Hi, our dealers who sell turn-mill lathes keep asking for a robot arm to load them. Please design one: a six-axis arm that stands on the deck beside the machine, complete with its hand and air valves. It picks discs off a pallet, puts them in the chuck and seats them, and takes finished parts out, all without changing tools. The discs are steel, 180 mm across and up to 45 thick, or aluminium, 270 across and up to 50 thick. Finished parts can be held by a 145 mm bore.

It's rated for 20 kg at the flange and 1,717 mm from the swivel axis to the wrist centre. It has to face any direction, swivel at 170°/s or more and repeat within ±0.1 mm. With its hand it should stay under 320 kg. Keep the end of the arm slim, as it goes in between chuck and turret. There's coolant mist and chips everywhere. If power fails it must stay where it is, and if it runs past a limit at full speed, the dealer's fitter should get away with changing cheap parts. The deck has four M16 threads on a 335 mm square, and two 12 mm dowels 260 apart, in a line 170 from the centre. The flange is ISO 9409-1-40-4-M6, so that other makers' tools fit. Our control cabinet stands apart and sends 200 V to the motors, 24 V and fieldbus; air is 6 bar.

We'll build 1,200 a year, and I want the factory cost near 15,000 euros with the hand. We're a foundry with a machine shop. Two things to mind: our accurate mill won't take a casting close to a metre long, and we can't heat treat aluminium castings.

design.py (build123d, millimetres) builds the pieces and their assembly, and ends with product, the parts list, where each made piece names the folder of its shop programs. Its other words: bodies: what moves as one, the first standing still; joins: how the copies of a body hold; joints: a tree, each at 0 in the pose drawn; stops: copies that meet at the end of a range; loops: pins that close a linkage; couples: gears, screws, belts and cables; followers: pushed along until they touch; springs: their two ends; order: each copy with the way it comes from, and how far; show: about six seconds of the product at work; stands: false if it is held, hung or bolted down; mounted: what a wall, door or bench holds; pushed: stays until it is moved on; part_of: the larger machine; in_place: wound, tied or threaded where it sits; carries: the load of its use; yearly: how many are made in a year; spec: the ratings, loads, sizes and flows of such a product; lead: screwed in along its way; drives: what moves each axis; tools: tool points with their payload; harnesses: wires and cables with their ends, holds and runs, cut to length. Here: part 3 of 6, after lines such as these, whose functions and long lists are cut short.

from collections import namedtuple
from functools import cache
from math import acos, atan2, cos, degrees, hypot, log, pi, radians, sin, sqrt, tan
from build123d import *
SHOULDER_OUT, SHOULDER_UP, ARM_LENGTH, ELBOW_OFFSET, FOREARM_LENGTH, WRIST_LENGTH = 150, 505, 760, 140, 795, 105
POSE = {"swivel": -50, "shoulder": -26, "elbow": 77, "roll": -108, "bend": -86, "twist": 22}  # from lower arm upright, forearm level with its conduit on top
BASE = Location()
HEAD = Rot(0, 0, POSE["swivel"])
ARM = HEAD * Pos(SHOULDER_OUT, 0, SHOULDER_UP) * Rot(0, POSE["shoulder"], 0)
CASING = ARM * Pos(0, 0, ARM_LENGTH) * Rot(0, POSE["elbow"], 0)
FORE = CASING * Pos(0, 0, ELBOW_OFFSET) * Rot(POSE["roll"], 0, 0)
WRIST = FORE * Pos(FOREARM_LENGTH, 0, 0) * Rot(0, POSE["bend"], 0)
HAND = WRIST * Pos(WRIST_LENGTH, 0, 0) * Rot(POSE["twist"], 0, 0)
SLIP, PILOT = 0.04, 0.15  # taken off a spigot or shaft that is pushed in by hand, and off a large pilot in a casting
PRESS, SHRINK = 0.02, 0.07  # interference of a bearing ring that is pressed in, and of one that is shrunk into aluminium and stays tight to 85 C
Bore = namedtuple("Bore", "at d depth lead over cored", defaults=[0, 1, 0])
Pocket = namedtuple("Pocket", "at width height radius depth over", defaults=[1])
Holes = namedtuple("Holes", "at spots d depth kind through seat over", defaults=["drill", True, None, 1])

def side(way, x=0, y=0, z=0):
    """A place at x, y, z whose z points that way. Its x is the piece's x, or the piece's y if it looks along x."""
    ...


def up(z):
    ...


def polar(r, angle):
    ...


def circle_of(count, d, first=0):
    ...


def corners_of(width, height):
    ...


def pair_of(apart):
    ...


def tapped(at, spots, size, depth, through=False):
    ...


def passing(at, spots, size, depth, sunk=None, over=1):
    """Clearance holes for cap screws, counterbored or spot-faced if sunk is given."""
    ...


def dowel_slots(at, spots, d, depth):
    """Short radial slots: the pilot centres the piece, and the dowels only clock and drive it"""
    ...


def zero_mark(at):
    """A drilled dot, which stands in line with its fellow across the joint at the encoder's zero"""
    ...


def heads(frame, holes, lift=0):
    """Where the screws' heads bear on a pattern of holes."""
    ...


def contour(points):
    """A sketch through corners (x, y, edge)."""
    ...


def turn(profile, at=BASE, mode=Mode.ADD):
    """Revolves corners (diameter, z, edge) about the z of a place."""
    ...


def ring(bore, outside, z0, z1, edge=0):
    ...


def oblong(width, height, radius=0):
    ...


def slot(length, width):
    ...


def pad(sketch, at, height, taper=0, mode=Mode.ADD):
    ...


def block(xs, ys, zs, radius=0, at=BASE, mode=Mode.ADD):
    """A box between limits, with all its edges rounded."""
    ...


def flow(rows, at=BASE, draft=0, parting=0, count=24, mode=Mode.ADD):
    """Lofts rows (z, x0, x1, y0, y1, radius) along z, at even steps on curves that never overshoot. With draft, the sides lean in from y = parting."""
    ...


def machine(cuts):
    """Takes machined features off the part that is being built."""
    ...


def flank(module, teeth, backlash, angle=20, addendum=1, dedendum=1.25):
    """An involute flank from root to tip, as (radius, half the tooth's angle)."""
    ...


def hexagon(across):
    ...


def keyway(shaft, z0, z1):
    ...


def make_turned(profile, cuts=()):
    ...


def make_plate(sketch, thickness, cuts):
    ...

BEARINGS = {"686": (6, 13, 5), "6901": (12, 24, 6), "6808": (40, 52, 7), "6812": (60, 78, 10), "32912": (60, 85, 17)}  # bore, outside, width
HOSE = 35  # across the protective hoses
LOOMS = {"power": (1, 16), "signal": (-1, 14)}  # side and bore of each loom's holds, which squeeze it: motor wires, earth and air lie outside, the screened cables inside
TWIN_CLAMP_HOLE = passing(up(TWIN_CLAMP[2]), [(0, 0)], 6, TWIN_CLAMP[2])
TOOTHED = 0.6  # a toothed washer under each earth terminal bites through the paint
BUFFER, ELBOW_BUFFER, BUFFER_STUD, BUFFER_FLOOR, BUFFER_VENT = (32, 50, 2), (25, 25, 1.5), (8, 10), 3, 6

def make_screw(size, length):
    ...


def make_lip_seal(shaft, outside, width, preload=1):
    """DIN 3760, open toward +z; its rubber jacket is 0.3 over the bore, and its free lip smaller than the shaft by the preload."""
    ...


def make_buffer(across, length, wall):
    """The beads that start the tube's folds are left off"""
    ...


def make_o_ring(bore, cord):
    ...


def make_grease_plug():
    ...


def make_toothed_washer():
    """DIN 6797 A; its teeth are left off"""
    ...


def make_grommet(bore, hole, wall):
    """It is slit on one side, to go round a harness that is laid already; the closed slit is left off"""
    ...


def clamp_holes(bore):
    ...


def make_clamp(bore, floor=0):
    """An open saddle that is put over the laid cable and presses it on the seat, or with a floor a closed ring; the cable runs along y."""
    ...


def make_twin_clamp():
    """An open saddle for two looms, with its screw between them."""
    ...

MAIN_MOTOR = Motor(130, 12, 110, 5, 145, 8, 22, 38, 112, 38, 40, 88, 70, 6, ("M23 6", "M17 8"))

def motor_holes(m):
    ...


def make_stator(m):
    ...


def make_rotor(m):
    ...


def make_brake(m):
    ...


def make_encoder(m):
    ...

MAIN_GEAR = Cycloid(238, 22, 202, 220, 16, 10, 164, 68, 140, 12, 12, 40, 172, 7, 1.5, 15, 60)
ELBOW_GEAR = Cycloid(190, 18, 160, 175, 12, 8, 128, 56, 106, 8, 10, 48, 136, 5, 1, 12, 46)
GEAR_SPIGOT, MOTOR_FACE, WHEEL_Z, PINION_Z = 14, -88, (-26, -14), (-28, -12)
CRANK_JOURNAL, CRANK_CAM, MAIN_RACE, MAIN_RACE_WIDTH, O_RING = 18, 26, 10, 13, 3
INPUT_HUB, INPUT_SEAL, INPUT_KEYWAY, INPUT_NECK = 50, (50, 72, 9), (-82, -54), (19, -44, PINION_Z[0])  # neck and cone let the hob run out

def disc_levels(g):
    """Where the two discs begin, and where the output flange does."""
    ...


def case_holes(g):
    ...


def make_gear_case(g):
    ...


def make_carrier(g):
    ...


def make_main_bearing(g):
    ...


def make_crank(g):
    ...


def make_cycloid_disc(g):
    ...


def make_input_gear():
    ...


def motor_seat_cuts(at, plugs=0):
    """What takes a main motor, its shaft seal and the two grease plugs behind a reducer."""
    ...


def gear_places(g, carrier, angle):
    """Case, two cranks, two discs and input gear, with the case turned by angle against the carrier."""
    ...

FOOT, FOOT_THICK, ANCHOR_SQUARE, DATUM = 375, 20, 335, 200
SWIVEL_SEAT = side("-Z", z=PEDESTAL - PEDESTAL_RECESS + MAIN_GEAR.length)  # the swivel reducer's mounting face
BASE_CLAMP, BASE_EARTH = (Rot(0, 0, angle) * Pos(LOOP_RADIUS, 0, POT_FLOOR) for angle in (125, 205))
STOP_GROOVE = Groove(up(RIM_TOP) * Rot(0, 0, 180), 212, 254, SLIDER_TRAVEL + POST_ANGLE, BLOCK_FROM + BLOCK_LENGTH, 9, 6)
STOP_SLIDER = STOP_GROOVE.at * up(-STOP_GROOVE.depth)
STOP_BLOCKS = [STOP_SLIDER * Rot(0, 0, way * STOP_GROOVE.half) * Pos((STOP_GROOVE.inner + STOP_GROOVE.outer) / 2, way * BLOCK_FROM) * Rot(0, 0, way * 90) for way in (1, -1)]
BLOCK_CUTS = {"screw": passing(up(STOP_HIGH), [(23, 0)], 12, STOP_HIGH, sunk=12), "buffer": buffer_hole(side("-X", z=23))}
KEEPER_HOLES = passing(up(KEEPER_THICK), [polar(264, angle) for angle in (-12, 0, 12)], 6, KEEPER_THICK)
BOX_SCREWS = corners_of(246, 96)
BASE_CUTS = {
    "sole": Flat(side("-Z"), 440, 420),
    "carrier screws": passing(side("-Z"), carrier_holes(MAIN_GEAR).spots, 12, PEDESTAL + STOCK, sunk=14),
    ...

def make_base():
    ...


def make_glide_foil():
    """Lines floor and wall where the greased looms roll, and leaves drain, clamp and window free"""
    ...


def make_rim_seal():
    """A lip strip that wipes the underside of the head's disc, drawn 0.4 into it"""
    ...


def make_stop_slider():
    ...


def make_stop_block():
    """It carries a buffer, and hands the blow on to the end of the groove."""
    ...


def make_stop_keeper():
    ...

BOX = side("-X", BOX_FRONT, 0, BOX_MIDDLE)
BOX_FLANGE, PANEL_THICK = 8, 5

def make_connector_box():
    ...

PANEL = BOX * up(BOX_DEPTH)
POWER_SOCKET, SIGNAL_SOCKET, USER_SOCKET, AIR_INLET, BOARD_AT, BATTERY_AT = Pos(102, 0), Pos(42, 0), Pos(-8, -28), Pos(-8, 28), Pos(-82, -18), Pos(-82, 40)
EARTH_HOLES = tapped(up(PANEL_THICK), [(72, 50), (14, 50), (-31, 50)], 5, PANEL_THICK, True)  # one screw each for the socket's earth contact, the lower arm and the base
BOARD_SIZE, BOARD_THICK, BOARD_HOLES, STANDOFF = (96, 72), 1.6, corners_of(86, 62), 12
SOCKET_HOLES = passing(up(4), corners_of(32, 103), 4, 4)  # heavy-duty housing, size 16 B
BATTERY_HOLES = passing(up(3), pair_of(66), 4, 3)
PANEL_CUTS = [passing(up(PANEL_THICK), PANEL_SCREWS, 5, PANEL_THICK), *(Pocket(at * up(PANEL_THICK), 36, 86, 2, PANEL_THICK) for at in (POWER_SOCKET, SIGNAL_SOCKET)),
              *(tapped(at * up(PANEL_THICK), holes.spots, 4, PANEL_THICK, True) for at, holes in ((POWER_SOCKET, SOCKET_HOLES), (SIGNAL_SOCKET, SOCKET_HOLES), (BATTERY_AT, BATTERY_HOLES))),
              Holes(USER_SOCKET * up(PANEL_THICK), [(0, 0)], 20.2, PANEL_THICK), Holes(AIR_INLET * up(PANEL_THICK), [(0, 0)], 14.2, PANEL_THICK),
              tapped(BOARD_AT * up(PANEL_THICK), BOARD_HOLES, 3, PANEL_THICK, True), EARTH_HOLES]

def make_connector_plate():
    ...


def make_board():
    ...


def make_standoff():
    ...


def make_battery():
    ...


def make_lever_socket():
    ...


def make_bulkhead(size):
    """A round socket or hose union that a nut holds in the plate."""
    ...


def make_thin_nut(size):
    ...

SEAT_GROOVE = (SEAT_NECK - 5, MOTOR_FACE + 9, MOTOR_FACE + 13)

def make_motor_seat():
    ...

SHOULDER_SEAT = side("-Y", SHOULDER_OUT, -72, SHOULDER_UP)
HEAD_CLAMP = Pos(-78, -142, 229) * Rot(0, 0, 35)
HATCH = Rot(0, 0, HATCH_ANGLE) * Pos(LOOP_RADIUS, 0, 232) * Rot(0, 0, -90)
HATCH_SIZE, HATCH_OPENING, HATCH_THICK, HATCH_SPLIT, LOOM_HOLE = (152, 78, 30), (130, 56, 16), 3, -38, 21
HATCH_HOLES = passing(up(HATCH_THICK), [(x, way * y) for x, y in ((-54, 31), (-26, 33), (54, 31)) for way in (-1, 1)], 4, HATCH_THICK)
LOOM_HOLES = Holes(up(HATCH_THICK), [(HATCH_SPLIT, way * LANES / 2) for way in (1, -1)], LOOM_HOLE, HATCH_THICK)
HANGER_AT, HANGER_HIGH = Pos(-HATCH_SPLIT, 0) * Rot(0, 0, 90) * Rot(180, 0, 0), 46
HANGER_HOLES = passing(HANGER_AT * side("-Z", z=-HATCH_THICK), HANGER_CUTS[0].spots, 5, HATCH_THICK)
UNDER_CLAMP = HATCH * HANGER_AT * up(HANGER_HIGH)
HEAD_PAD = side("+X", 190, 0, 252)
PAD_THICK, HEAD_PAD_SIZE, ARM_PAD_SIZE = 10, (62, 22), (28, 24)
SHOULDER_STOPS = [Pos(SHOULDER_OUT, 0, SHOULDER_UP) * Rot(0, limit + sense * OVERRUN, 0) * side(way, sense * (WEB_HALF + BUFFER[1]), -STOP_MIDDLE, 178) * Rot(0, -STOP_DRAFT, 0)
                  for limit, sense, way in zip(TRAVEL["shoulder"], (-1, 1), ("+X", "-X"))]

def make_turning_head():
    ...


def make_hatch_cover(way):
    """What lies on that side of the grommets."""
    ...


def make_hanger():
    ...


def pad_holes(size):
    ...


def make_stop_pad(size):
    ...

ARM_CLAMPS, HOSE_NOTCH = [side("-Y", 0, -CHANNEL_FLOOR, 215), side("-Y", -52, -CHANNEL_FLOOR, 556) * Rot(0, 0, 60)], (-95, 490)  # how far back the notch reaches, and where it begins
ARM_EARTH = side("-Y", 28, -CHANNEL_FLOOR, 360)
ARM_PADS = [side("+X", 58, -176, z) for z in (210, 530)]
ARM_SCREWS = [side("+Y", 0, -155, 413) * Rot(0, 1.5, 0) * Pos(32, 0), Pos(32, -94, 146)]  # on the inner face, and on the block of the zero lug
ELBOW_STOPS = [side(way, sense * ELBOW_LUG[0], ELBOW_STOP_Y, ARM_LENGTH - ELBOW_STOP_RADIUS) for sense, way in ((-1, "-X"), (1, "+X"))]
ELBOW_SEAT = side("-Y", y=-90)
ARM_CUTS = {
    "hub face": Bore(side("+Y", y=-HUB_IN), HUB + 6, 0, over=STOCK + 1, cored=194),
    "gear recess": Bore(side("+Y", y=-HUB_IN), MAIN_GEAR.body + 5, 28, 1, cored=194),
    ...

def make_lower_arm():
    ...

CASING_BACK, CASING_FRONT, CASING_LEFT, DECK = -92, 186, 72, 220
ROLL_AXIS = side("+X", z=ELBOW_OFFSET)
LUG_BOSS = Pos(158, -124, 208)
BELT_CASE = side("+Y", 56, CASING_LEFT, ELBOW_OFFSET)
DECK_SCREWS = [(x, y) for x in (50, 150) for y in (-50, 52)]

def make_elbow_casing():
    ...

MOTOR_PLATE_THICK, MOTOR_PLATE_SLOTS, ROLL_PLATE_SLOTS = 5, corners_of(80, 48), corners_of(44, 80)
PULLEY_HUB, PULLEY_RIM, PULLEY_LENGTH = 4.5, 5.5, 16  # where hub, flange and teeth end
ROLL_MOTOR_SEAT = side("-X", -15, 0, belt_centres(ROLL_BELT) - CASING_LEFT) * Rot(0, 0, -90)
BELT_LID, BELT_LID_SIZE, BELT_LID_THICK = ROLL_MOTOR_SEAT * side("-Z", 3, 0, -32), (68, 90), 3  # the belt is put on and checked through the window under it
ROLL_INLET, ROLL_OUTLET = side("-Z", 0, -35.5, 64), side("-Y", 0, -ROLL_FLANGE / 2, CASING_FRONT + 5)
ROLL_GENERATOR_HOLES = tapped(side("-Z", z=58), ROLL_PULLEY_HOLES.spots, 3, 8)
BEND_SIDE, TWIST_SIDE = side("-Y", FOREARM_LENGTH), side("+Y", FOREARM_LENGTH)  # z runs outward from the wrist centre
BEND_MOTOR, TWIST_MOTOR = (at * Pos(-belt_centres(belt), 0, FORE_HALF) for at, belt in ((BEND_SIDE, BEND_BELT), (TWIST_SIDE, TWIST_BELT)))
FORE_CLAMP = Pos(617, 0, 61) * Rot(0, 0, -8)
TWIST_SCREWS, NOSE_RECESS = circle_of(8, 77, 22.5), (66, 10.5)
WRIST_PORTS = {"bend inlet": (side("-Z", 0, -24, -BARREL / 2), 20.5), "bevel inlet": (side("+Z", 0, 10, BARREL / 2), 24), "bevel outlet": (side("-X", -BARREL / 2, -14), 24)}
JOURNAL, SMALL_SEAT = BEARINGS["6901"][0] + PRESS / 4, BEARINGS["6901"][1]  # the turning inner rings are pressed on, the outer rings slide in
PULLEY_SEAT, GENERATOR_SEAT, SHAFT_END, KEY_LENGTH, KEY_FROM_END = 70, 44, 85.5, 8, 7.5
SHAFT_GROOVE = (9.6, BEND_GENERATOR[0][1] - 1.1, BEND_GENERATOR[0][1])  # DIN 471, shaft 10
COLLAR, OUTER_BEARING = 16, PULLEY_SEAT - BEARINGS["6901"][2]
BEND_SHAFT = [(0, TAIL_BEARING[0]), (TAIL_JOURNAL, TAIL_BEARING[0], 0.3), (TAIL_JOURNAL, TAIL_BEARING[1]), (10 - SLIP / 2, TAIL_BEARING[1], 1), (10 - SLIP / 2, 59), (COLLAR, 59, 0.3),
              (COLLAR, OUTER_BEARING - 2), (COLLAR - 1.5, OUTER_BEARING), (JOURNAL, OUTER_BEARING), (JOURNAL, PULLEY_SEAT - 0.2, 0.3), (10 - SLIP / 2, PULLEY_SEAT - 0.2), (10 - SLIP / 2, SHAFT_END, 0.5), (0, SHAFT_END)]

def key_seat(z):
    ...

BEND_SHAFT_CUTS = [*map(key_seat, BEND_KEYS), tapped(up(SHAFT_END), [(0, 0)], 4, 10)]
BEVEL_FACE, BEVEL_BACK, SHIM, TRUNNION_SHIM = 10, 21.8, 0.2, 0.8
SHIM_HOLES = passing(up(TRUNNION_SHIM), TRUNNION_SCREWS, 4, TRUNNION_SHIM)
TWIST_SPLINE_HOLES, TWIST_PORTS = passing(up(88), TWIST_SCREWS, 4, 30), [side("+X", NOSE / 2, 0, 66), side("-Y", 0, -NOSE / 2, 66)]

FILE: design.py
# ISO 9409-1-40-4-M6
TOOL_FLANGE = [(0, 90), (30 - SLIP, 90, 0.3), (30 - SLIP, 92), (68, 92, 0.3), (68, 99, 0.5), (50, 99), (50, WRIST_LENGTH, 0.5), (25, WRIST_LENGTH, 0.5), (25, 99), (0, 99)]
TOOL_SCREWS, TOOL_DOWEL = circle_of(4, 40), [polar(20, 45)]
TOOL_FLANGE_CUTS = [passing(up(99), circle_of(8, 58.5, 22.5), 4, 7, sunk=3), tapped(up(WRIST_LENGTH), TOOL_SCREWS, 6, 13, True), Holes(up(WRIST_LENGTH), TOOL_DOWEL, 6, 6, "ream", False)]
TWIST_ZERO = zero_mark(side("+Y", 0, 34, 95.5))
TWIST_OUTPUT_HOLES = tapped(up(92), TOOL_FLANGE_CUTS[0].spots, 4, 6.2, True)
# A bought pair of ground spiral mitre gears, which runs at up to 7.9 m/s and carries up to 2 N m
BEVEL_MODULE, BEVEL_TEETH, BEVEL_SPIRAL = 1.5, 20, 35
BEVEL_PITCH = BEVEL_MODULE * BEVEL_TEETH / 2
BEVEL_ANGLE, BEVEL_ADDENDUM, BEVEL_DEDENDUM, BEVEL_BACKLASH = 20, 1, 1.2, 0.06
BEVEL_SHAFT_START = BEVEL_FACE + 0.5
BEVEL_KEY = BEVEL_SHAFT_START + 6


@cache
def make_key():
    with BuildPart() as piece:
        pad(slot(KEY_LENGTH - SLIP, 3 - PRESS / 2), BASE, 3)
    return piece.part


def make_bend_shaft():
    with BuildPart() as piece:
        turn(BEND_SHAFT)
        turn(ring(SHAFT_GROOVE[0], 12, *SHAFT_GROOVE[1:]), mode=Mode.SUBTRACT)
        machine(BEND_SHAFT_CUTS)
    return piece.part


def make_trunnion_shim():
    return make_turned(ring(46.4, 70, 0, TRUNNION_SHIM), [SHIM_HOLES])


def make_generator(profile):
    with BuildPart() as piece:
        turn(profile)
        keyway(10, profile[0][1], profile[-1][1])
    return piece.part


def bevel_gap():
    """One side of a tooth space on the back cone, from root to tip; the space lies about +x."""
    cone, points = BEVEL_PITCH * sqrt(2), []
    for r, half in flank(BEVEL_MODULE, BEVEL_TEETH * sqrt(2), BEVEL_BACKLASH, BEVEL_ANGLE, BEVEL_ADDENDUM + 0.1, BEVEL_DEDENDUM):
        points.append(Vector(*polar(r / sqrt(2), 180 / BEVEL_TEETH - degrees(half) * sqrt(2)), BEVEL_PITCH + (cone - r) / sqrt(2)))
    return points


def bevel_shaft(end):
    """Keyed ends, two journals, and the collar between the bearings."""
    seat, width = PULLEY_SEAT if end == SHAFT_END else GENERATOR_SEAT, BEARINGS["6901"][2]
    near, far, stub = BEVEL_BACK + SHIM, seat - width - SHIM, 10 - SLIP / 2
    return [(0, BEVEL_SHAFT_START), (stub, BEVEL_SHAFT_START, 0.5), (stub, near + 0.5), (JOURNAL, near + 0.5, 0.3), (JOURNAL, near + width), (COLLAR, near + width, 0.5),
            (COLLAR, far - 1.8), (COLLAR - 1.5, far), (JOURNAL, far), (JOURNAL, seat - 0.5, 0.3), (stub, seat - 0.5), (stub, end, 0.5), (0, end)]


def bevel_cuts(end):
    return [key_seat(BEVEL_KEY), key_seat(end - KEY_FROM_END), tapped(side("-Z", z=BEVEL_SHAFT_START), [(0, 0)], 4, 10), tapped(up(end), [(0, 0)], 4, 10)]


def make_bevel_shaft(end):
    return make_turned(bevel_shaft(end), bevel_cuts(end))


def make_bevel_gear(hand):
    half, rise = bevel_gap(), BEVEL_ADDENDUM * BEVEL_MODULE / sqrt(2)
    space = [Vector(p.X, -p.Y, p.Z) for p in half[::-1]] + half
    tip, tip_z, wind = 2 * (BEVEL_PITCH + rise), BEVEL_PITCH - rise, hand * degrees(sqrt(2) * tan(radians(BEVEL_SPIRAL)))
    sections = [Wire.make_polygon([p * (2 * share * BEVEL_PITCH / (p.X + p.Z)) for p in space]).rotate(Axis.Z, wind * log(share)) for share in (0.6, 0.75, 0.9, 1.05)]
    with BuildPart() as piece:
        turn([(10, BEVEL_FACE), (tip * BEVEL_FACE / tip_z, BEVEL_FACE), (tip, tip_z), (24, 2 * BEVEL_PITCH - 12), (24, 20), (COLLAR, 20), (COLLAR, BEVEL_BACK), (10, BEVEL_BACK, 0.3)])
        with PolarLocations(0, BEVEL_TEETH):
            add(Solid.make_loft(sections), mode=Mode.SUBTRACT)
        keyway(10, BEVEL_FACE, BEVEL_BACK)
    return piece.part


# ---------------------------------------------------------------- valve plate: in the casing's x and y, its underside at z = 0
VALVE_PLATE_THICK = 6
VALVE_PLATE = [(-186, -60, -4), (270, -60, -4), (270, 86, -4), (-186, 86, -4)]
JUNCTION_AT, NODE_AT, MANIFOLD_AT, REGULATOR_AT = Pos(-144, 10), Pos(-47, -4), Pos(73, -1), Pos(-12, 152) * Rot(0, 0, -15)
TEES_AT, TEE_SIZE, TEE_HIGH = [Pos(-87, y) for y in (-19, 41)], (28, 48), 54
TEE_SOCKETS = [at * Pos(0, y, TEE_HIGH) * Rot(0, 0, heading) for at, y, heading in zip(TEES_AT, (1, -13), (47, 90))]  # x is the way that each angled plug points
CONDUIT_CLAMP = Pos(236, 14) * Rot(0, 0, 62)
JUNCTION_SIZE, JUNCTION_HIGH, LID_HIGH = (80, 132), 42, 12
JUNCTION_HOLES = passing(up(3), [(0, -45), (0, 45)], 4, 3)
LID_HOLES = passing(up(LID_HIGH), corners_of(66, 118), 4, LID_HIGH, sunk=5)
NODE_HOLES = passing(up(36), [(0, -44), (0, 44)], 4, 36, sunk=6)
TEE_HOLES = passing(up(TEE_HIGH), [(at.position.X, at.position.Y + y) for at, y in zip(TEES_AT, (-14, 14))], 4, TEE_HIGH, sunk=TEE_HIGH - 20)
MANIFOLD_HOLES = passing(up(6), [(-82, -45), (-82, 45), (100, -28), (100, 28)], 4, 6)
REGULATOR_HOLES = passing(up(3), [(-37, -88), (-19, -88)], 4, 3)
VALVE_PORTS = [side("+Y", x, 52, 16) for x in (-52, -38, 4, 18)]
SENSOR_PORTS = [side("+Y", x, 41, 44) for x in (20, 48)]
VALVE_SUPPLY, VALVE_BUS = side("+Y", -70, 52, 22), side("+Y", -38, 43, 46)
NODE_PORTS = [side("+Y", x, 60, 20) for x in (-11, 11)]
JUNCTION_GLANDS = [side("-X", -58, y, 22) for y in (-30, 0, 30)]
VALVE_PLATE_CUTS = [passing(up(VALVE_PLATE_THICK), DECK_SCREWS, 6, VALVE_PLATE_THICK), Holes(up(VALVE_PLATE_THICK), [(125, -42)], 6, VALVE_PLATE_THICK),
                    *(tapped(at * up(VALVE_PLATE_THICK), holes.spots, size, VALVE_PLATE_THICK, True) for at, holes, size in (
                        (JUNCTION_AT, JUNCTION_HOLES, 4), (NODE_AT, NODE_HOLES, 4), (MANIFOLD_AT, MANIFOLD_HOLES, 4), (REGULATOR_AT, REGULATOR_HOLES, 4),
                        (BASE, TEE_HOLES, 4), (CONDUIT_CLAMP, clamp_holes(HOSE), 5)))]
LID_THREADS = tapped(up(JUNCTION_HIGH), LID_HOLES.spots, 4, 11)


def make_valve_plate():
    return make_plate(contour(VALVE_PLATE), VALVE_PLATE_THICK, VALVE_PLATE_CUTS)


def nipple(mouth, across, length):
    """A push-in fitting, gland or socket that ends at mouth."""
    turn([(0, -length - 1), (across, -length - 1), (across, 0, 0.5), (0, 0)], mouth)
    pad(hexagon(across + 1), mouth * up(-length - 1), length / 2)


def elbow_fitting(mouth, across, length, stem):
    """An angled fitting or socket, whose stem runs along the mouth's -y."""
    turn(ring(0, across, -length, 0, 0.5), mouth)
    turn(ring(0, across + 1, -across / 2 - 1, stem, 1), mouth * side("-Y", z=-length))


def make_junction_box():
    with BuildPart() as piece:
        pad(oblong(*JUNCTION_SIZE, 5), BASE, JUNCTION_HIGH)
        pad(contour([(x, y, 14) for x, y in corners_of(JUNCTION_SIZE[0] - 6, JUNCTION_SIZE[1] - 6)]), up(3), JUNCTION_HIGH, mode=Mode.SUBTRACT)
        for mouth in JUNCTION_GLANDS:
            nipple(mouth, 16, 18)
        machine([JUNCTION_HOLES, LID_THREADS])
    return piece.part


def make_junction_lid():
    with BuildPart() as piece:
        pad(oblong(*JUNCTION_SIZE, 5), BASE, LID_HIGH)
        fillet(piece.edges().group_by(Axis.Z)[-1], 2)
        pad(contour([(x, y, 16) for x, y in corners_of(JUNCTION_SIZE[0] - 6, JUNCTION_SIZE[1] - 6)]), BASE, LID_HIGH - 3, mode=Mode.SUBTRACT)
        machine([LID_HOLES])
    return piece.part


TEE_THREAD, PLUG_AXIS = (12, 1, 0, 8), side("+X", z=19)  # M12 x 1, A-coded, IEC 61076-2-101
PLUG_NUT = [(12, 0), (17, 0, 0.5), (17, 9, 0.5), (13, 9), (13, 18), (0, 18), (0, 8), (12, 8)]
TRUNK_PLUG = [(0, -8), (14, -8, -4), (14, 22), (19, 22, 1), (19, 39, 1), (15, 39), (15, 42), (18, 42, 1), (18, 86, 2), (12, 86), (12, 89), (14, 89), (13, 102, 2), (0, 102)]
DROP_PLUG, DROP_PLUG_HEAD = [(0, 0), (14, 0), (14, 14), (17, 14, 1), (17, 30, 1), (13, 31), (11, 36), (0, 36)], 24

def make_bus_tees():
    with BuildPart() as piece:
        for at in TEES_AT:
            pad(oblong(*TEE_SIZE, 9), at, TEE_HIGH - 2)
        fillet(piece.edges().group_by(Axis.Z)[-1], 7)
        turn(ring(0, 20, 20, 40), TEES_AT[0] * side("+Y", z=30))  # the coupling that carries supply and bus from one tee to the other
        for at in TEE_SOCKETS:
            turn([(0, -8), (18, -8), (18, 0), (TEE_THREAD[0], 0), (*TEE_THREAD[::3], 0.5), (0, TEE_THREAD[3])], at)
        machine([TEE_HOLES])
    return piece.part


def make_bus_plug(barrel, head=0):
    """An angled plug; its coupling nut is drawn in one with it"""
    with BuildPart() as piece:
        turn(PLUG_NUT)
        turn(barrel, PLUG_AXIS)
        if head:
            block((-head / 2, head / 2), (-9.5, 12), (9 - head, 9), 2, PLUG_AXIS)
    return piece.part


def make_bus_node():
    with BuildPart() as piece:
        pad(oblong(46, 104, 4), BASE, 36)
        chamfer(piece.edges().group_by(Axis.Z)[-1], 2)
        with Locations(up(36)), GridLocations(20, 12, 2, 6):
            Box(16, 9, 1.6, mode=Mode.SUBTRACT)  # label fields
        for mouth in NODE_PORTS:
            nipple(mouth, 12, 8)
        machine([NODE_HOLES])
    return piece.part


def make_valve_manifold():
    with BuildPart() as piece:
        pad(oblong(184, 70, 3), BASE, 59)
        chamfer(piece.edges().group_by(Axis.Z)[-1], 2)
        pad(oblong(20, 102, 3), Pos(-82, 0), 6)
        pad(oblong(20, 70, 3), Pos(97, 0), 6)
        block((-72, -40), (-54, -30), (0, 30), 2)  # exhaust silencer
        with Locations(Pos(44, 0, 59)), GridLocations(14, 0, 6, 1):
            Box(1, 72, 2, mode=Mode.SUBTRACT)  # joints between the valves
        with Locations(Pos(44, 0, 59)), GridLocations(14, 30, 5, 2):
            Cylinder(2.5, 3, mode=Mode.SUBTRACT)  # manual overrides
        block((-40, -12), (-10, 10), (58, 60), mode=Mode.SUBTRACT)
        for mouths, across, length in ((VALVE_PORTS, 10, 17), (SENSOR_PORTS, 8, 6), ([VALVE_SUPPLY], 13, 17), ([VALVE_BUS], 12, 8)):
            for mouth in mouths:
                nipple(mouth, across, length)
        machine([MANIFOLD_HOLES, Holes(up(59), [(x, way * y) for x, y in ((-46, 12), (-68, 22)) for way in (1, -1)], 3.5, 2), Holes(up(30), [(-46, -47)], 5, 3)])  # the unit's own sunk screws
    return piece.part


REGULATOR_IN, REGULATOR_OUT = (side("-Y", -88, -14, z) * Rot(0, 0, 90) for z in (10, 25))
SWITCH_PORT, GAUGE_SEAT, REGULATOR_TIE = side("-Y", -22, -20, 16), 31, Pos(-30, -48) * Rot(0, 0, 20)


def make_regulator():
    with BuildPart() as piece:
        pad(oblong(36, 106, 3), Pos(-28, -42), 3)  # its bracket holds it out beside the plate
        with Locations(REGULATOR_TIE), GridLocations(0, 9, 1, 2):
            Box(7, 3.5, 8, mode=Mode.SUBTRACT)  # slots for a cable tie
        block((-15, 12), (-12, 12), (5, GAUGE_SEAT), 3)
        turn([(0, 11), (19, 11), (19, 17), (24, 17, 1), (22, 44, -4), (0, 44)], side("+X", z=18))  # knob
        flow([(13, -14, 14, 2, 33, 5), (44, -15, 15, 2, 33, 6), (60, -13, 13, 2, 33, 8), (78, -9, 9, 2, 33, 7)], side("-X") * Rot(0, 0, 180), count=8)  # pressure switch
        block((-50, -34), (10, 20), (12, 28), 2)  # its setting buttons
        for mouth in (REGULATOR_IN, REGULATOR_OUT):
            elbow_fitting(mouth, 12, 14, 12)
        nipple(SWITCH_PORT, 7, 6)
        machine([REGULATOR_HOLES, Holes(up(GAUGE_SEAT), [(0, 0)], 10, 9)])
    return piece.part


GAUGE = [(0, -7), (10, -7), (10, 0), (23, 0), (23, 10, -2), (0, 11)]

# ---------------------------------------------------------------- gripper: x out of the tool flange
ADAPTER_LENGTH, GRIP_X, GRIP_BODY, GRIP_HIGH, WEB = 22, 128, 114, 66, 10
# The round adapter goes from ISO 9409-1-40-4-M6 to four M6 on a circle of 63. Air and signals cross the twist axis inside it; the heads of the wrist's screws hold its sleeve still
UNION, UNION_CORE, UNION_SKIRT, UNION_SPIGOT = 88, 74, -16.7, 25
UNION_ROTOR = [(16, -4), (UNION_SPIGOT - SLIP, -4, 0.5), (UNION_SPIGOT - SLIP, 0), (UNION_CORE, 0), (UNION_CORE, ADAPTER_LENGTH, 0.4), (UNION_SPIGOT - SLIP, ADAPTER_LENGTH),
               (UNION_SPIGOT - SLIP, ADAPTER_LENGTH + 4, 0.5), (16, ADAPTER_LENGTH + 4)]
BRACKET_SCREWS, BRACKET_DOWEL = circle_of(4, 63, 45), [(30, 0)]
UNION_HOLES, UNION_THREADS = passing(up(ADAPTER_LENGTH), TOOL_SCREWS, 6, ADAPTER_LENGTH, sunk=7), tapped(up(ADAPTER_LENGTH), BRACKET_SCREWS, 6, 13)
UNION_CUTS = [UNION_HOLES, UNION_THREADS, *dowel_slots(up(ADAPTER_LENGTH), BRACKET_DOWEL, 6, 7), *dowel_slots(side("-Z"), [(x, -y) for x, y in TOOL_DOWEL], 6, 7)]
UNION_IN, OUTLET_ROW, OUTLET_PITCH, OUTLET_LENGTH = side("+X", UNION / 2 + 14), 31, 9.5, 12  # the lines enter the sleeve in one gland, and leave through the bracket's back
UNION_OUT = [Pos(row * k * OUTLET_PITCH, row * OUTLET_ROW, ADAPTER_LENGTH + OUTLET_LENGTH) for row in (-1, 1) for k in (-1, 0, 1)]


def make_union_rotor():
    with BuildPart() as piece:
        turn(UNION_ROTOR)
        machine(UNION_CUTS)
        for mouth in UNION_OUT:
            turn(ring(0, 8, -OUTLET_LENGTH - 1, 0, 0.5), mouth)
    return piece.part


def make_union_stator():
    with BuildPart() as piece:
        turn(ring(UNION_CORE + 0.1, UNION, UNION_SKIRT, ADAPTER_LENGTH - 0.5, 0.8))
        machine([Holes(side("-Z", z=UNION_SKIRT), TWIST_SCREWS[:1], 7.1, 4.2), Holes(side("-Z", z=UNION_SKIRT), TWIST_SCREWS[1:], 8, 4.2)])
        nipple(UNION_IN, 16, 14)
    return piece.part


# The bracket is a double tray: a broad back, a web that carries a gripper on each face, and two ribbed cheeks that narrow toward the front
BRACKET_HALF, BACK_HEIGHT, FRONT_HEIGHT, BACK_WALL, CHEEK_WALL, CHEEK_KNEE, CHEEK_END = 85, 86, 48, 14, 8, 54, 132
GRIP_SKEW, PUSHER_SKEW, PUSHER_OUT, GUIDE_SIZE, GUIDE_HIGH = 5, 10, 13, (80, 38), 26
GUIDE_AT = Pos(GRIP_X, 0) * Rot(0, 0, PUSHER_SKEW) * side("+X", GRIP_BODY / 2 + 3)
GUIDE_HOLES = passing(up(GUIDE_HIGH), corners_of(66, 24), 5, GUIDE_HIGH, sunk=6)
BRACKET_OUTLINE = [(ADAPTER_LENGTH, -BRACKET_HALF, 0.5), (CHEEK_END, -BRACKET_HALF), *(tuple((GUIDE_AT * Pos(x, y)).position)[:2] for x, y in pair_of(GUIDE_SIZE[0] + 4)),
                   (CHEEK_END, BRACKET_HALF), (ADAPTER_LENGTH, BRACKET_HALF, 0.5)]
BRACKET_END = round(BRACKET_OUTLINE[2][0] + 1)
CHEEK_EDGE = [(ADAPTER_LENGTH, BACK_HEIGHT / 2), (CHEEK_KNEE, BACK_HEIGHT / 2), (CHEEK_END, FRONT_HEIGHT / 2), (BRACKET_END, FRONT_HEIGHT / 2)]
FLUTES, FLUTE_PITCH, FLUTE_WIDTH, FLUTE_DEPTH = 6, 18, 14, 2  # the ribs stand between them
TRAY_LENGTH, TRAY_RADIUS, OUTLET_WINDOW = 90, 28, (30, 11)
GRIP_HOLES, GRIP_DOWEL = passing(up(GRIP_HIGH), circle_of(3, 92, 135), 6, GRIP_HIGH, sunk=25.5), [(46, 0)]
# Each gripper has its own screws in the web, and one dowel clocks both
GRIP_SEATS = {name: Pos(GRIP_X, 0) * Rot(0, 0, GRIP_SKEW) * turned * up(WEB / 2) for name, turned in (("lower", Rot(0, 180, 0)), ("upper", Rot(0, 0, 180)))}
BRACKET_BACK = side("-X", ADAPTER_LENGTH)
BRACKET_CUTS = {
    **{f"tray {k}": Pocket(side(way, ADAPTER_LENGTH + BACK_WALL + TRAY_LENGTH / 2) * up(BACK_HEIGHT / 2), TRAY_LENGTH, 2 * (BRACKET_HALF - CHEEK_WALL), TRAY_RADIUS, (BACK_HEIGHT - WEB) / 2)
       for k, way in enumerate(("+Z", "-Z"), 1)},
    **{f"gripper seat {k}": Bore(side(way, GRIP_X) * up(FRONT_HEIGHT / 2), GRIP_BODY + 1, (FRONT_HEIGHT - WEB) / 2, over=(BACK_HEIGHT - FRONT_HEIGHT) / 2) for k, way in enumerate(("+Z", "-Z"), 1)},
    **{f"flute {way} {k + 1}": Pocket(side(way, (ADAPTER_LENGTH + CHEEK_END + (2 * k + 1 - FLUTES) * FLUTE_PITCH) / 2) * up(BRACKET_HALF) * Rot(0, 0, 90),
                                      BACK_HEIGHT + FLUTE_WIDTH + 2, FLUTE_WIDTH, FLUTE_WIDTH / 2, FLUTE_DEPTH) for way in ("-Y", "+Y") for k in range(FLUTES)},
    "web hole": Bore(Pos(GRIP_X, 0, WEB / 2), 70, WEB + 0.5),
    "gripper screws": tapped(GRIP_SEATS["lower"], [(x, way * y) for way in (1, -1) for x, y in GRIP_HOLES.spots], 6, WEB, True),
    "gripper dowel": Holes(GRIP_SEATS["lower"], GRIP_DOWEL, 6, WEB, "ream"),
    "spigot": Bore(BRACKET_BACK, UNION_SPIGOT, 5, 0.5),
    "dowel": Holes(BRACKET_BACK, BRACKET_DOWEL, 6, 6, "ream", False),
    "adapter screws": passing(BRACKET_BACK, BRACKET_SCREWS, 6, BACK_WALL),
    **{f"window {k}": Pocket(BRACKET_BACK * Pos(0, y), *OUTLET_WINDOW, OUTLET_WINDOW[1] / 2, BACK_WALL + 0.5) for k, y in enumerate((-OUTLET_ROW, OUTLET_ROW), 1)},
    "guide screws": tapped(GUIDE_AT, GUIDE_HOLES.spots, 5, 15, True),
}


def make_gripper_bracket():
    with BuildPart() as piece:
        pad(contour(BRACKET_OUTLINE), up(-BACK_HEIGHT / 2), BACK_HEIGHT)
        pad(contour([*CHEEK_EDGE, *((x, -z) for x, z in CHEEK_EDGE[::-1])]), side("-Y", y=BRACKET_HALF), 2 * BRACKET_HALF, mode=Mode.INTERSECT)
        machine(BRACKET_CUTS)
    return piece.part


# The piston pulls with 1800 N at 6 bar. Slots in its wedge draw the jaws in by half its stroke, and friction takes half of the doubled force
PISTON, PISTON_Z, PISTON_STROKE, WEDGE, WEDGE_TOP, HOOK, HOOK_OUT, HOOK_UP = 70, (6, 14), 10, 32, 53, 4, 6.5, 51
JAW_ANGLES, JAW_SPAN, JAW_WIDTH, JAW_TOP, JAW_STROKE = (90, 210, 330), (16.2, 49), 16, 72, 5
JAW_THREADS = tapped(up(JAW_TOP), [(27, 0), (42, 0)], 6, 12)
GRIP_FITTING = (9, 14, 10)  # elbow fittings: across, length and stem
*GRIP_PORTS, GRIP_SENSOR = (Rot(0, 0, a) * side("+X", GRIP_BODY / 2 + 8, 0, z) * Rot(0, 0, swivel) * side("+X", GRIP_FITTING[1]) for a, z, swivel in ((16, 32, 125), (30, 32, 130), (-72, 32, 0)))


def jaw_section(play):
    neck, foot = JAW_WIDTH / 2 + play, JAW_WIDTH / 2 + 4 + play
    return contour([(-foot, 48 - play), (foot, 48 - play), (foot, 57 + play), (neck, 57 + play), (neck, JAW_TOP), (-neck, JAW_TOP), (-neck, 57 + play), (-foot, 57 + play)])


@cache
def make_gripper_body():
    with BuildPart() as piece:
        turn([(0, 0), (GRIP_BODY, 0, 1), (GRIP_BODY, 36), (GRIP_BODY - 3, 37.5), (GRIP_BODY, 39), (GRIP_BODY, GRIP_HIGH, 2), (0, GRIP_HIGH)])
        turn(ring(0, PISTON, PISTON_Z[0], PISTON_Z[1] + PISTON_STROKE), mode=Mode.SUBTRACT)
        turn(ring(0, WEDGE, PISTON_Z[1], WEDGE_TOP + PISTON_STROKE + 0.5), mode=Mode.SUBTRACT)
        for a in JAW_ANGLES:
            pad(jaw_section(0.04), Rot(0, 0, a) * side("+X", JAW_SPAN[0]), JAW_SPAN[1] - JAW_SPAN[0] + JAW_STROKE, mode=Mode.SUBTRACT)
            block((0, JAW_SPAN[0] + 1), (-5, 5), (48.5, 56), at=Rot(0, 0, a), mode=Mode.SUBTRACT)
            pad(slot(30, 8), Rot(0, 0, a + 66) * side("+X", GRIP_BODY / 2 - 5, 0, 63) * Rot(0, 0, 90), 6, mode=Mode.SUBTRACT)  # sensor slot
        for mouth in (*GRIP_PORTS, GRIP_SENSOR):
            elbow_fitting(mouth, *GRIP_FITTING)
        machine([GRIP_HOLES, Holes(side("-Z"), [(x, -y) for x, y in GRIP_DOWEL], 6, 7, "ream", False)])
    return piece.part


@cache
def make_gripper_piston():
    slant = side("-Y", HOOK_OUT + JAW_STROKE / 2, HOOK + 0.1, HOOK_UP - PISTON_STROKE / 2) * Rot(0, 0, degrees(atan2(-PISTON_STROKE, JAW_STROKE)))
    with BuildPart() as piece:
        turn(ring(0, PISTON - 2 * SLIP, *PISTON_Z, 0.5))
        turn(ring(0, WEDGE - 2 * SLIP, PISTON_Z[1], WEDGE_TOP))
        for a in JAW_ANGLES:
            block((HOOK, WEDGE), (-HOOK / 2 - 0.1, HOOK / 2 + 0.1), (HOOK_UP - PISTON_STROKE - HOOK, WEDGE_TOP), at=Rot(0, 0, a), mode=Mode.SUBTRACT)
            pad(slot(hypot(JAW_STROKE, PISTON_STROKE) + HOOK + 1, HOOK + 2 * SLIP), Rot(0, 0, a) * slant, 2 * HOOK + 0.2, mode=Mode.SUBTRACT)
    return piece.part


@cache
def make_gripper_jaw():
    with BuildPart() as piece:
        pad(jaw_section(0), side("+X", JAW_SPAN[0]), JAW_SPAN[1] - JAW_SPAN[0])
        block((HOOK_OUT, JAW_SPAN[0]), (-HOOK / 2, HOOK / 2), (HOOK_UP - HOOK / 2 - 0.2, HOOK_UP + HOOK))
        turn(ring(0, HOOK, -HOOK, HOOK), side("+Y", HOOK_OUT, 0, HOOK_UP))
        machine([JAW_THREADS])
    return piece.part


# Fingers: x outward from the gripper's axis, z up from the jaw. The long ones grip a blank outside, the short ones a turned bore
BLANKS, GRIP_PAD, FINGER_REACH = (270, 180), 4, {"long": 158, "short": 70}
FINGER_STEPS = [d / 2 + GRIP_PAD - 2 for d in BLANKS]  # the pads close to 2 inside the blank's rim, and open to 3 outside it
LONG_FINGER = [(18, 0), (FINGER_REACH["long"], 0, 2), (FINGER_REACH["long"], 44, 1), (FINGER_STEPS[0], 44, 1), (FINGER_STEPS[0], 27, -5), (FINGER_STEPS[1], 27), (FINGER_STEPS[1], 12, -5), (18, 12, 1)]
SHORT_FINGER = [(9, 0), (FINGER_REACH["short"], 0, 1), (FINGER_REACH["short"], 14, 3), (21, 14, -5), (21, 42, 2), (9, 42, 2)]
GRIP_PAD_HOLES = [tapped(side("-X", x, 0, z), [(0, 0)], 5, 10) for x, z in zip(FINGER_STEPS, (37.5, 22))]
FINGER_WIDTH = {"long": 26, "short": 18}
FINGER_HOLES = {"long": passing(up(12), JAW_THREADS.spots, 6, 12, sunk=3), "short": passing(up(14), JAW_THREADS.spots, 6, 14, sunk=4.5, over=6)}


@cache
def make_finger(kind):
    with BuildPart() as piece:
        pad(contour(LONG_FINGER if kind == "long" else SHORT_FINGER), side("-Y", y=FINGER_WIDTH[kind] / 2), FINGER_WIDTH[kind])
        machine([FINGER_HOLES[kind], *GRIP_PAD_HOLES] if kind == "long" else [FINGER_HOLES[kind]])
    return piece.part


@cache
def make_grip_pad():
    with BuildPart() as piece:
        pad(hexagon(10), BASE, GRIP_PAD)
        turn(ring(0, 5, -8, 0))
        with Locations(up(GRIP_PAD)), GridLocations(0, 2.5, 1, 3):
            Box(14, 1.4, 1.4, rotation=(45, 0, 0), mode=Mode.SUBTRACT)
    return piece.part


# Pusher: seats the blank in the lathe's chuck, while both grippers are empty. z runs along its rod, from the middle of the guide
PUSHER_AXIS = side("-X", z=PUSHER_OUT)
PUSHER_ROD_D, PUSHER_FACE, PUSHER_STROKE, SPRING = 14, 102, 25, (22, 2.2)  # spring: outside, wire
GUIDE_CUTS = [GUIDE_HOLES, Holes(PUSHER_AXIS * up(GUIDE_SIZE[0] / 2), [(0, 0)], PUSHER_ROD_D, GUIDE_SIZE[0], "ream")]
PUSHER_STUD, STUD_RELIEF = (10, 1.5, PUSHER_FACE + 16, PUSHER_FACE + 4), (7.7, PUSHER_FACE, PUSHER_FACE + 4)  # the disc is screwed on from behind, so its face is closed
PUSHER_ROD = [(0, -GUIDE_SIZE[0] / 2), (PUSHER_ROD_D - 0.06, -GUIDE_SIZE[0] / 2, 0.5), (PUSHER_ROD_D - 0.06, PUSHER_FACE, 0.5), (PUSHER_STUD[0], PUSHER_FACE), (*PUSHER_STUD[::2], 1), (0, PUSHER_STUD[2])]
PUSHER_TAIL, DISC_THREAD = tapped(side("-Z", z=-GUIDE_SIZE[0] / 2), [(0, 0)], 6, 14), tapped(side("-Z", z=PUSHER_FACE), [(0, 0)], PUSHER_STUD[0], 18)
PUSHER_DISC = [(0, PUSHER_FACE), (36, PUSHER_FACE, 1), (44, PUSHER_FACE + 23), (96, PUSHER_FACE + 23, 1.5), (96, PUSHER_FACE + 32, 1.5), (0, PUSHER_FACE + 32)]
STOP_SLEEVE = ring(PUSHER_ROD_D, 16.4, GUIDE_SIZE[0] / 2 + PUSHER_STROKE, PUSHER_FACE, 0.2)  # bonded on; ends the stroke before the spring is solid
SPRING_FITTED, SPRING_FREE, SPRING_COILS = PUSHER_FACE - GUIDE_SIZE[0] / 2, 72, 11


def make_pusher_guide():
    return make_plate(oblong(*GUIDE_SIZE, 3), GUIDE_HIGH, GUIDE_CUTS)


def make_pusher_rod():
    with BuildPart() as piece:
        turn(PUSHER_ROD)
        turn(ring(STUD_RELIEF[0], PUSHER_ROD_D, *STUD_RELIEF[1:]), mode=Mode.SUBTRACT)
        machine([PUSHER_TAIL])
    return piece.part


def make_pusher_spring():
    return make_turned(ring(SPRING[0] - 2 * SPRING[1], SPRING[0], 0, SPRING_FITTED))


# ---------------------------------------------------------------- where the units stand
SENSE = {"swivel": -1, "shoulder": 1, "elbow": -1}  # how a reducer's case turns against its carrier
SWIVEL = gear_places(MAIN_GEAR, SWIVEL_SEAT, SENSE["swivel"] * POSE["swivel"])
SHOULDER = gear_places(MAIN_GEAR, ARM * Pos(-SHOULDER_OUT, 0, -SHOULDER_UP) * SHOULDER_SEAT, SENSE["shoulder"] * POSE["shoulder"])
ELBOW = gear_places(ELBOW_GEAR, ARM * up(ARM_LENGTH) * ELBOW_SEAT, SENSE["elbow"] * POSE["elbow"])
FLIP = Rot(180, 0, 0)
ROLL, BEND, TWIST_IN = CASING * ROLL_AXIS, FORE * BEND_SIDE, FORE * TWIST_SIDE
ROLL_OUT, BEND_OUT = FORE * side("+X"), WRIST * side("-Y")
TWIST, TWIST_OUT = WRIST * side("+X"), HAND * side("+X", -WRIST_LENGTH)
BEVEL_IN, BEVEL_OUT = WRIST * side("+Y"), TWIST * Rot(0, 0, 180 / BEVEL_TEETH)
ROLL_PULLEY = ROLL * ROLL_GENERATOR_HOLES.at
MOTORS = {"swivel": SWIVEL["case"] * up(MOTOR_FACE), "shoulder": SHOULDER["case"] * up(MOTOR_FACE), "elbow": ELBOW["case"] * up(MOTOR_FACE),
          "roll": CASING * BELT_CASE * ROLL_MOTOR_SEAT * up(MOTOR_PLATE_THICK) * FLIP, "bend": FORE * BEND_MOTOR, "twist": FORE * TWIST_MOTOR}
BELT_Z = PULLEY_SEAT + (PULLEY_RIM + PULLEY_LENGTH) / 2
END_WASHER, SHIM_WASHER = ring(4.3, 15, 0, 1.2), ring(12.1, COLLAR, 0, SHIM)
PANEL_OUT, BOARD = PANEL * up(PANEL_THICK), PANEL * BOARD_AT * FLIP * up(STANDOFF)
PLATE = CASING * up(DECK + VALVE_PLATE_THICK)
GRIPPERS = {name: HAND * at for name, at in GRIP_SEATS.items()}
JAWS = {name: [at * Rot(0, 0, a) for a in JAW_ANGLES] for name, at in GRIPPERS.items()}
PUSHER = HAND * GUIDE_AT * PUSHER_AXIS
UNION_FIXED, UNION_TURNING = TWIST * up(WRIST_LENGTH), TWIST_OUT * up(WRIST_LENGTH)
LID = CASING * BELT_CASE * BELT_LID
BUFFERS = [*(at * BLOCK_CUTS["buffer"].at for at in STOP_BLOCKS), *(HEAD * at for at in SHOULDER_STOPS)]
GROMMETS = dict(zip(LOOMS, heads(HEAD * HATCH, LOOM_HOLES, -HATCH_THICK)))
BEVEL_ENDS = [at * side("-Z", z=BEVEL_FACE) for at in (BEVEL_IN, BEVEL_OUT)]
EARTHS = [*(PANEL * Pos(x, y) * FLIP for x, y in EARTH_HOLES.spots), BASE_EARTH, ARM * ARM_EARTH]
FLUSH_PLUGS = [ROLL * ROLL_INLET, ROLL * ROLL_OUTLET, *(WRIST * at for at, _ in WRIST_PORTS.values()), *(TWIST * at for at in TWIST_PORTS)]
GRIP_PADS = [jaw * up(JAW_TOP) * hole.at for hole in GRIP_PAD_HOLES for jaw in JAWS["lower"]]
CLAMPS = {"base": BASE_CLAMP, "under": HEAD * UNDER_CLAMP, "head": HEAD * HEAD_CLAMP, "arm low": ARM * ARM_CLAMPS[0], "arm high": ARM * ARM_CLAMPS[1],
          "plate": PLATE * CONDUIT_CLAMP, "forearm": FORE * FORE_CLAMP}

if __name__ == "__main__":
    assembly = Compound(children=[
        BASE * make_base(),  # Base-1
        BASE * make_glide_foil(),  # Glide foil-1
        BASE * make_rim_seal(),  # Rim seal-1
        STOP_SLIDER * make_stop_slider(),  # Stop slider-1
        STOP_GROOVE.at * make_stop_keeper(),  # Stop keeper-1
        *[at * make_screw(6, 16) for at in heads(STOP_GROOVE.at, KEEPER_HOLES)],  # Keeper screw
        *[at * make_stop_block() for at in STOP_BLOCKS],  # Stop block
        *[at * make_screw(12, 50) for at in [heads(seat, BLOCK_CUTS["screw"])[0] for seat in STOP_BLOCKS]],  # Stop block screw
        *[at * make_buffer(*BUFFER) for at in BUFFERS],  # Stop buffer
        *[at * make_twin_clamp() for at in [CLAMPS["base"], CLAMPS["under"]]],  # Loom clamp
        *[at * make_screw(6, 30) for at in [*heads(CLAMPS["base"], TWIN_CLAMP_HOLE), *heads(CLAMPS["under"], TWIN_CLAMP_HOLE)]],  # Loom clamp screw
        HEAD * make_turning_head(),  # Turning head-1
        HEAD * HATCH * make_hatch_cover("+X"),  # Long hatch cover-1
        HEAD * HATCH * make_hatch_cover("-X"),  # Short hatch cover-1
        *[at * make_screw(4, 10) for at in heads(HEAD * HATCH, HATCH_HOLES)],  # Hatch screw
        GROMMETS["power"] * make_grommet(LOOMS["power"][1], LOOM_HOLE, HATCH_THICK),  # Power loom grommet-1
        GROMMETS["signal"] * make_grommet(LOOMS["signal"][1], LOOM_HOLE, HATCH_THICK),  # Signal loom grommet-1
        HEAD * HATCH * HANGER_AT * make_hanger(),  # Clamp hanger-1
        *[at * make_screw(5, 12) for at in heads(HEAD * HATCH, HANGER_HOLES)],  # Hanger screw
        SWIVEL["case"] * make_motor_seat(),  # Swivel motor seat-1
        SWIVEL["case"] * up(sum(SEAT_GROOVE[1:]) / 2) * make_o_ring(SEAT_GROOVE[0], O_RING),  # Seat O-ring-1
        SWIVEL["case"] * up(-80.5) * make_lip_seal(*INPUT_SEAL),  # Input seal-1
        SWIVEL["case"] * make_gear_case(MAIN_GEAR),  # Main reducer case-1
        SWIVEL["carrier"] * make_carrier(MAIN_GEAR),  # Main reducer carrier-1
        *[at * make_crank(MAIN_GEAR) for at in SWIVEL["cranks"]],  # Main reducer crank
        *[at * make_cycloid_disc(MAIN_GEAR) for at in SWIVEL["discs"]],  # Main reducer disc
        *[at * make_main_bearing(MAIN_GEAR) for at in [SWIVEL["case"] * up(z) for z in (2 - MAIN_RACE_WIDTH, disc_levels(MAIN_GEAR)[2])]],  # Main reducer bearing
        SWIVEL["case"] * up(MAIN_GEAR.length - 7) * FLIP * make_lip_seal(MAIN_GEAR.carrier, MAIN_GEAR.carrier + 2 * MAIN_RACE, 8, 2.6),  # Main reducer seal-1
        SWIVEL["case"] * up(-7) * make_o_ring(MAIN_GEAR.body - 5, O_RING),  # Main reducer O-ring-1
        *[at * make_screw(10, 65) for at in heads(SWIVEL["case"], case_holes(MAIN_GEAR))],  # Swivel case screw
        *[at * make_screw(12, 65) for at in heads(BASE, BASE_CUTS["carrier screws"])],  # Swivel carrier screw
        *[at * make_turned(ring(17, 30, 0, 3)) for at in heads(up(FOOT_THICK) * FLIP, BASE_CUTS["anchors"])],  # Anchor washer
        *[at * make_screw(16, FOOT_THICK + 3) for at in heads(up(FOOT_THICK + 3) * FLIP, BASE_CUTS["anchors"])],  # Anchor bolt
        *[at * make_grease_plug() for at in heads(SWIVEL["case"], motor_seat_cuts(BASE, 90)["plugs"])],  # Grease plug
        MOTORS["swivel"] * make_stator(MAIN_MOTOR),  # Main motor stator-1
        SWIVEL["input"] * up(MOTOR_FACE) * make_rotor(MAIN_MOTOR),  # Main motor rotor-1
        MOTORS["swivel"] * up(-MAIN_MOTOR.stator) * make_brake(MAIN_MOTOR),  # Main motor brake-1
        MOTORS["swivel"] * up(-MAIN_MOTOR.stator - MAIN_MOTOR.brake) * make_encoder(MAIN_MOTOR),  # Main motor encoder-1
        SWIVEL["input"] * make_input_gear(),  # Input gear-1
        SWIVEL["input"] * up(PINION_Z[1]) * make_screw(6, 50),  # Input gear screw-1
        *[at * make_screw(8, 25) for at in heads(MOTORS["swivel"], motor_holes(MAIN_MOTOR))],  # Main motor screw
        BOX * make_connector_box(),  # Connector box-1
        *[at * make_screw(6, 20) for at in [BOX * Pos(x, y, BOX_FLANGE) for x, y in BOX_SCREWS]],  # Box screw
        PANEL * make_connector_plate(),  # Connector plate-1

        *[at * make_lever_socket() for at in [PANEL_OUT * POWER_SOCKET, PANEL_OUT * SIGNAL_SOCKET]],  # Lever socket
        *[at * make_screw(4, 8) for at in [*heads(PANEL_OUT * POWER_SOCKET, SOCKET_HOLES), *heads(PANEL_OUT * SIGNAL_SOCKET, SOCKET_HOLES)]],  # Socket screw
        PANEL_OUT * USER_SOCKET * make_bulkhead(20),  # User socket-1
        PANEL * USER_SOCKET * FLIP * make_thin_nut(20),  # User socket nut-1
        PANEL_OUT * AIR_INLET * make_bulkhead(14),  # Air inlet-1
        PANEL * AIR_INLET * FLIP * make_thin_nut(14),  # Air inlet nut-1
        *[at * make_standoff() for at in [BOARD * Pos(x, y, -STANDOFF) for x, y in BOARD_HOLES]],  # Standoff
        BOARD * make_board(),  # Encoder board-1
        *[at * make_screw(3, 6) for at in [BOARD * Pos(x, y, BOARD_THICK) for x, y in BOARD_HOLES]],  # Board screw
        *[at * make_toothed_washer() for at in EARTHS],  # Toothed washer
        *[at * make_screw(5, 6) for at in [seat * up(TOOTHED) for seat in EARTHS]],  # Earth screw
        PANEL * BATTERY_AT * FLIP * make_battery(),  # Battery pack-1
        *[at * make_screw(4, 8) for at in heads(PANEL * BATTERY_AT * FLIP, BATTERY_HOLES)],  # Battery screw
        *[at * make_screw(5, 14) for at in heads(PANEL, PANEL_CUTS[0])],  # Plate screw
        SHOULDER["case"] * up(MOTOR_FACE + 7) * make_lip_seal(*INPUT_SEAL),  # Input seal-2
        SHOULDER["case"] * make_gear_case(MAIN_GEAR),  # Main reducer case-2
        SHOULDER["carrier"] * make_carrier(MAIN_GEAR),  # Main reducer carrier-2
        *[at * make_crank(MAIN_GEAR) for at in SHOULDER["cranks"]],  # Main reducer crank
        *[at * make_cycloid_disc(MAIN_GEAR) for at in SHOULDER["discs"]],  # Main reducer disc
        *[at * make_main_bearing(MAIN_GEAR) for at in [SHOULDER["case"] * up(z) for z in (2 - MAIN_RACE_WIDTH, disc_levels(MAIN_GEAR)[2])]],  # Main reducer bearing
        SHOULDER["case"] * up(MAIN_GEAR.length - 7) * FLIP * make_lip_seal(MAIN_GEAR.carrier, MAIN_GEAR.carrier + 2 * MAIN_RACE, 8, 2.6),  # Main reducer seal-2
        SHOULDER["case"] * up(-7) * make_o_ring(MAIN_GEAR.body - 5, O_RING),  # Main reducer O-ring-2
        *[at * make_screw(10, 40) for at in heads(SHOULDER["case"], case_holes(MAIN_GEAR))],  # Shoulder case screw
        *[at * make_grease_plug() for at in heads(SHOULDER["case"], motor_seat_cuts(BASE)["plugs"])],  # Grease plug
        MOTORS["shoulder"] * make_stator(MAIN_MOTOR),  # Main motor stator-2
        SHOULDER["input"] * up(MOTOR_FACE) * make_rotor(MAIN_MOTOR),  # Main motor rotor-2
        MOTORS["shoulder"] * up(-MAIN_MOTOR.stator) * make_brake(MAIN_MOTOR),  # Main motor brake-2
        MOTORS["shoulder"] * up(-MAIN_MOTOR.stator - MAIN_MOTOR.brake) * make_encoder(MAIN_MOTOR),  # Main motor encoder-2
        SHOULDER["input"] * make_input_gear(),  # Input gear-2
        SHOULDER["input"] * up(PINION_Z[1]) * make_screw(6, 50),  # Input gear screw-2
        *[at * make_screw(8, 25) for at in heads(MOTORS["shoulder"], motor_holes(MAIN_MOTOR))],  # Main motor screw
        HEAD * HEAD_PAD * make_stop_pad(HEAD_PAD_SIZE),  # Head pad-1
        *[at * make_screw(5, 10) for at in heads(HEAD * HEAD_PAD, pad_holes(HEAD_PAD_SIZE))],  # Pad screw
        CLAMPS["head"] * make_clamp(HOSE),  # Hose clamp-1
        *[at * make_screw(5, 14) for at in heads(CLAMPS["head"], clamp_holes(HOSE))],  # Clamp screw
        ARM * make_lower_arm(),  # Lower arm-1
        *[at * make_screw(12, 65) for at in heads(ARM, ARM_CUTS["shoulder screws"])],  # Shoulder carrier screw
        *[at * make_stop_pad(ARM_PAD_SIZE) for at in [ARM * seat for seat in ARM_PADS]],  # Arm pad
        *[at * make_screw(5, 10) for at in [heads(ARM * seat, pad_holes(ARM_PAD_SIZE))[0] for seat in ARM_PADS]],  # Pad screw
        *[at * make_buffer(*ELBOW_BUFFER) for at in [ARM * seat for seat in ELBOW_STOPS]],  # Elbow buffer
        CLAMPS["arm low"] * make_clamp(HOSE),  # Hose clamp-2
        *[at * make_screw(5, 14) for at in heads(CLAMPS["arm low"], clamp_holes(HOSE))],  # Clamp screw
        CLAMPS["arm high"] * make_clamp(HOSE),  # Hose clamp-3
        *[at * make_screw(5, 14) for at in heads(CLAMPS["arm high"], clamp_holes(HOSE))],  # Clamp screw
        CASING * make_elbow_casing(),  # Elbow casing-1
        *[at * make_screw(8, 10) for at in [CASING * LUG_BOSS, *(ARM * seat for seat in ARM_SCREWS)]],  # Lug screw
        ELBOW["case"] * up(MOTOR_FACE + 7) * make_lip_seal(*INPUT_SEAL),  # Input seal-3
        ELBOW["case"] * make_gear_case(ELBOW_GEAR),  # Elbow reducer case-1
        ELBOW["carrier"] * make_carrier(ELBOW_GEAR),  # Elbow reducer carrier-1
        *[at * make_crank(ELBOW_GEAR) for at in ELBOW["cranks"]],  # Elbow reducer crank
        *[at * make_cycloid_disc(ELBOW_GEAR) for at in ELBOW["discs"]],  # Elbow reducer disc
